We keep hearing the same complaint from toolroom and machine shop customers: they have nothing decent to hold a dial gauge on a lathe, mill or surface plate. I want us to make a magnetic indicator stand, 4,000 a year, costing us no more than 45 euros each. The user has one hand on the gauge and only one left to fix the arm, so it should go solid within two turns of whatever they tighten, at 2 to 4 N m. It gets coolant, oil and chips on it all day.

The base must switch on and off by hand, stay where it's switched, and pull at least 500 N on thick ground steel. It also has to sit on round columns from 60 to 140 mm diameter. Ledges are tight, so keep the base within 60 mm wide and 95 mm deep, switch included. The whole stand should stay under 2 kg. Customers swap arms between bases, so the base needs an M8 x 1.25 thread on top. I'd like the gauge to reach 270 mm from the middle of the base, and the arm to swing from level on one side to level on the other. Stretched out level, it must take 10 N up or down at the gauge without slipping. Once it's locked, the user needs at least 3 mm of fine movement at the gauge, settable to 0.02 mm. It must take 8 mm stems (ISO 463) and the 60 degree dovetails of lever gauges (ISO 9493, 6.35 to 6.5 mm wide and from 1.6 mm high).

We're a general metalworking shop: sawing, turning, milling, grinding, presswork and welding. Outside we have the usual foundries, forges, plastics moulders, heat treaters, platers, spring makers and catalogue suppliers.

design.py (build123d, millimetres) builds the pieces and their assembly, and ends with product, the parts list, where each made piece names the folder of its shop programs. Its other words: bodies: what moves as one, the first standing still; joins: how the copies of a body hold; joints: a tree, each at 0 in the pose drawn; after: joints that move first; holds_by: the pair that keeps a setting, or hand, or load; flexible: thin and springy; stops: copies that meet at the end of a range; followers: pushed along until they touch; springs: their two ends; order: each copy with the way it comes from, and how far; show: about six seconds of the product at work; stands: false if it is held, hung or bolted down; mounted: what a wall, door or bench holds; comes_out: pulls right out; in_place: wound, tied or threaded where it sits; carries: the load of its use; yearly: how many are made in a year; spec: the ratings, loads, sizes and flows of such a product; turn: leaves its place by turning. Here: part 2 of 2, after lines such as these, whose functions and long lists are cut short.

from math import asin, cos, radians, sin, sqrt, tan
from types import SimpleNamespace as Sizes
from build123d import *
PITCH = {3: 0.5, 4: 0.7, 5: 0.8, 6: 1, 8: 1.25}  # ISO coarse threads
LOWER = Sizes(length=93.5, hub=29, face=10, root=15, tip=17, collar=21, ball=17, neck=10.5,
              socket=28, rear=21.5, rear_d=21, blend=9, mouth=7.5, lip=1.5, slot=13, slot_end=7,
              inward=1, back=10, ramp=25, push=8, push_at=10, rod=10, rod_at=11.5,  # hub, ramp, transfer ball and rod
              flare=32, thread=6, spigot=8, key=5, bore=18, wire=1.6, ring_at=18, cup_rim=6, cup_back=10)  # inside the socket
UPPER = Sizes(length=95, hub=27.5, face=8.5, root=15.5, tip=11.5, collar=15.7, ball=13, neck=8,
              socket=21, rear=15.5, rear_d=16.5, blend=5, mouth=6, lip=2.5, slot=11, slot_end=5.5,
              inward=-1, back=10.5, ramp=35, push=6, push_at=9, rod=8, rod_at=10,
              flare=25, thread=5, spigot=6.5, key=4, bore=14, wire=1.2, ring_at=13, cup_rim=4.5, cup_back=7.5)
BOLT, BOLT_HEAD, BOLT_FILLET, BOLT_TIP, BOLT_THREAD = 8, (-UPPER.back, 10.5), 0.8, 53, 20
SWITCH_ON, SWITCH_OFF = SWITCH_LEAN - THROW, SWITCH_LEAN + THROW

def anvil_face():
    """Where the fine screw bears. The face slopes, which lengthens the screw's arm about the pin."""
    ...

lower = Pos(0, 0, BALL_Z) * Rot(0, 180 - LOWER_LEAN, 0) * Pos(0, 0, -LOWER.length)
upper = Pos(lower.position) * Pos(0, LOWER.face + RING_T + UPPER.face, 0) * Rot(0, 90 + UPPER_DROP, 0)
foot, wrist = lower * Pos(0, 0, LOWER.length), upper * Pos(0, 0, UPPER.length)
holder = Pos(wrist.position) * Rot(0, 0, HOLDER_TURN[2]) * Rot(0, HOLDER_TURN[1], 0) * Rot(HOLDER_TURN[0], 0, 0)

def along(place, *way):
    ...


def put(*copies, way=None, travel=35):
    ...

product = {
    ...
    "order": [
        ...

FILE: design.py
        put("Switch lever-1", way=[0, -1, 0]),
        put("Lower push rod-1", way=along(foot, 0, 0, -1)),
        put("Lower link-1", way=along(foot, 0, 0, -1), travel=LOWER.length),
        # Each transfer ball goes in through the hub, and sticks in its rod's cone with grease.
        {"put": ["Lower transfer ball-1"], "path": [along(lower, 0, 0, -LOWER.push_at), [0, -30, 0]]},
        put("Ramp sleeve-1", way=[0, -1, 0]),

        {"group": "wrist", "steps": [
            put("Upper socket-1"),
            put("Upper ball-1", way=along(wrist, 0, 0, -1)),
            put("Holder stud-1", way=along(holder, 1, 0, 0)),
            {"group": "holder", "steps": [
                put("Holder body-1"),
                put("Return spring-1", way=along(holder, 0, 0, -1)),
                {"group": "lever", "steps": [put("Clamp lever-1"), put("Anvil-1", way=along(holder * anvil_face(), 0, 0, 1))]},
                put("@lever", way=along(holder, 0, 0, -1)),
                put("Pivot pin-1", way=along(holder, 0, -1, 0)),
                put("Gib screw-1", way=along(holder, 0, 1, 0)),
                put("Fine screw-1", way=along(holder, 0, 0, 1)),
                put("Clamp washer-1", way=along(holder, 0, -1, 0)),
                {"group": "clamp knob", "steps": [put("Clamp screw-1"), put("Clamp knob-1", way=along(holder, 0, -1, 0))]},
                put("@clamp knob", way=along(holder, 0, -1, 0))]},
            put("@holder", way=along(holder, 1, 0, 0)),
            put("Upper cup-1", way=along(wrist, 0, 0, -1)),
            {"put": ["Upper snap ring-1"], "in_place": "wound"}]},
        {"group": "upper arm", "steps": [
            put("Upper link-1"),
            put("Upper push rod-1", way=along(upper, 0, 0, 1), travel=UPPER.length),
            put("@wrist", way=along(wrist, 0, 0, 1)),
            {"put": ["Upper transfer ball-1"], "path": [along(upper, 0, 0, -UPPER.push_at), [0, 30, 0]]},
            put("Draw bolt-1", way=[0, 1, 0], travel=70),
            put("Friction ring-1", way=[0, -1, 0], travel=60)]},
        put("@upper arm", way=[0, 1, 0], travel=100),
        put("Thrust washer-1", way=[0, -1, 0]),
        {"group": "star knob", "steps": [put("Knob bush-1"), put("Star knob-1", way=[0, -1, 0])]},
        put("@star knob", way=[0, -1, 0]),
    ],
    "carries": [{"on": ["Clamp lever-1"], "newtons": 10}],
    "spec": {"grams": 1500, "mates": [["Separator-1", "M8"]],
             "loads": [{"joint": "lock", "newton_metres": 4}, {"joint": "switch", "newton_metres": 2}, {"joint": "clamp", "newton_metres": 1}]},
    "stands": False, "mounted": ["Left pole-1", "Right pole-1"],  # not bolted: the magnet holds them on the machine's table
    "show": [
        {"move": {"switch": SWITCH_OFF}, "seconds": 0.5},
        {"move": {"switch": SWITCH_ON}, "seconds": 0.5},
        {"move": {"lock": -360, "draw": PITCH[BOLT]}, "seconds": 0.7},
        {"move": {"foot.turn": 45, "elbow": 70, "wrist.tilt": -22, "wrist.lean": -27}, "seconds": 1.5},
        {"move": {"lock": 0, "draw": 0}, "seconds": 0.7},
        {"move": {"fine": 240}, "seconds": 0.7},
        {"move": {"fine": -360}, "seconds": 1},
    ],
}
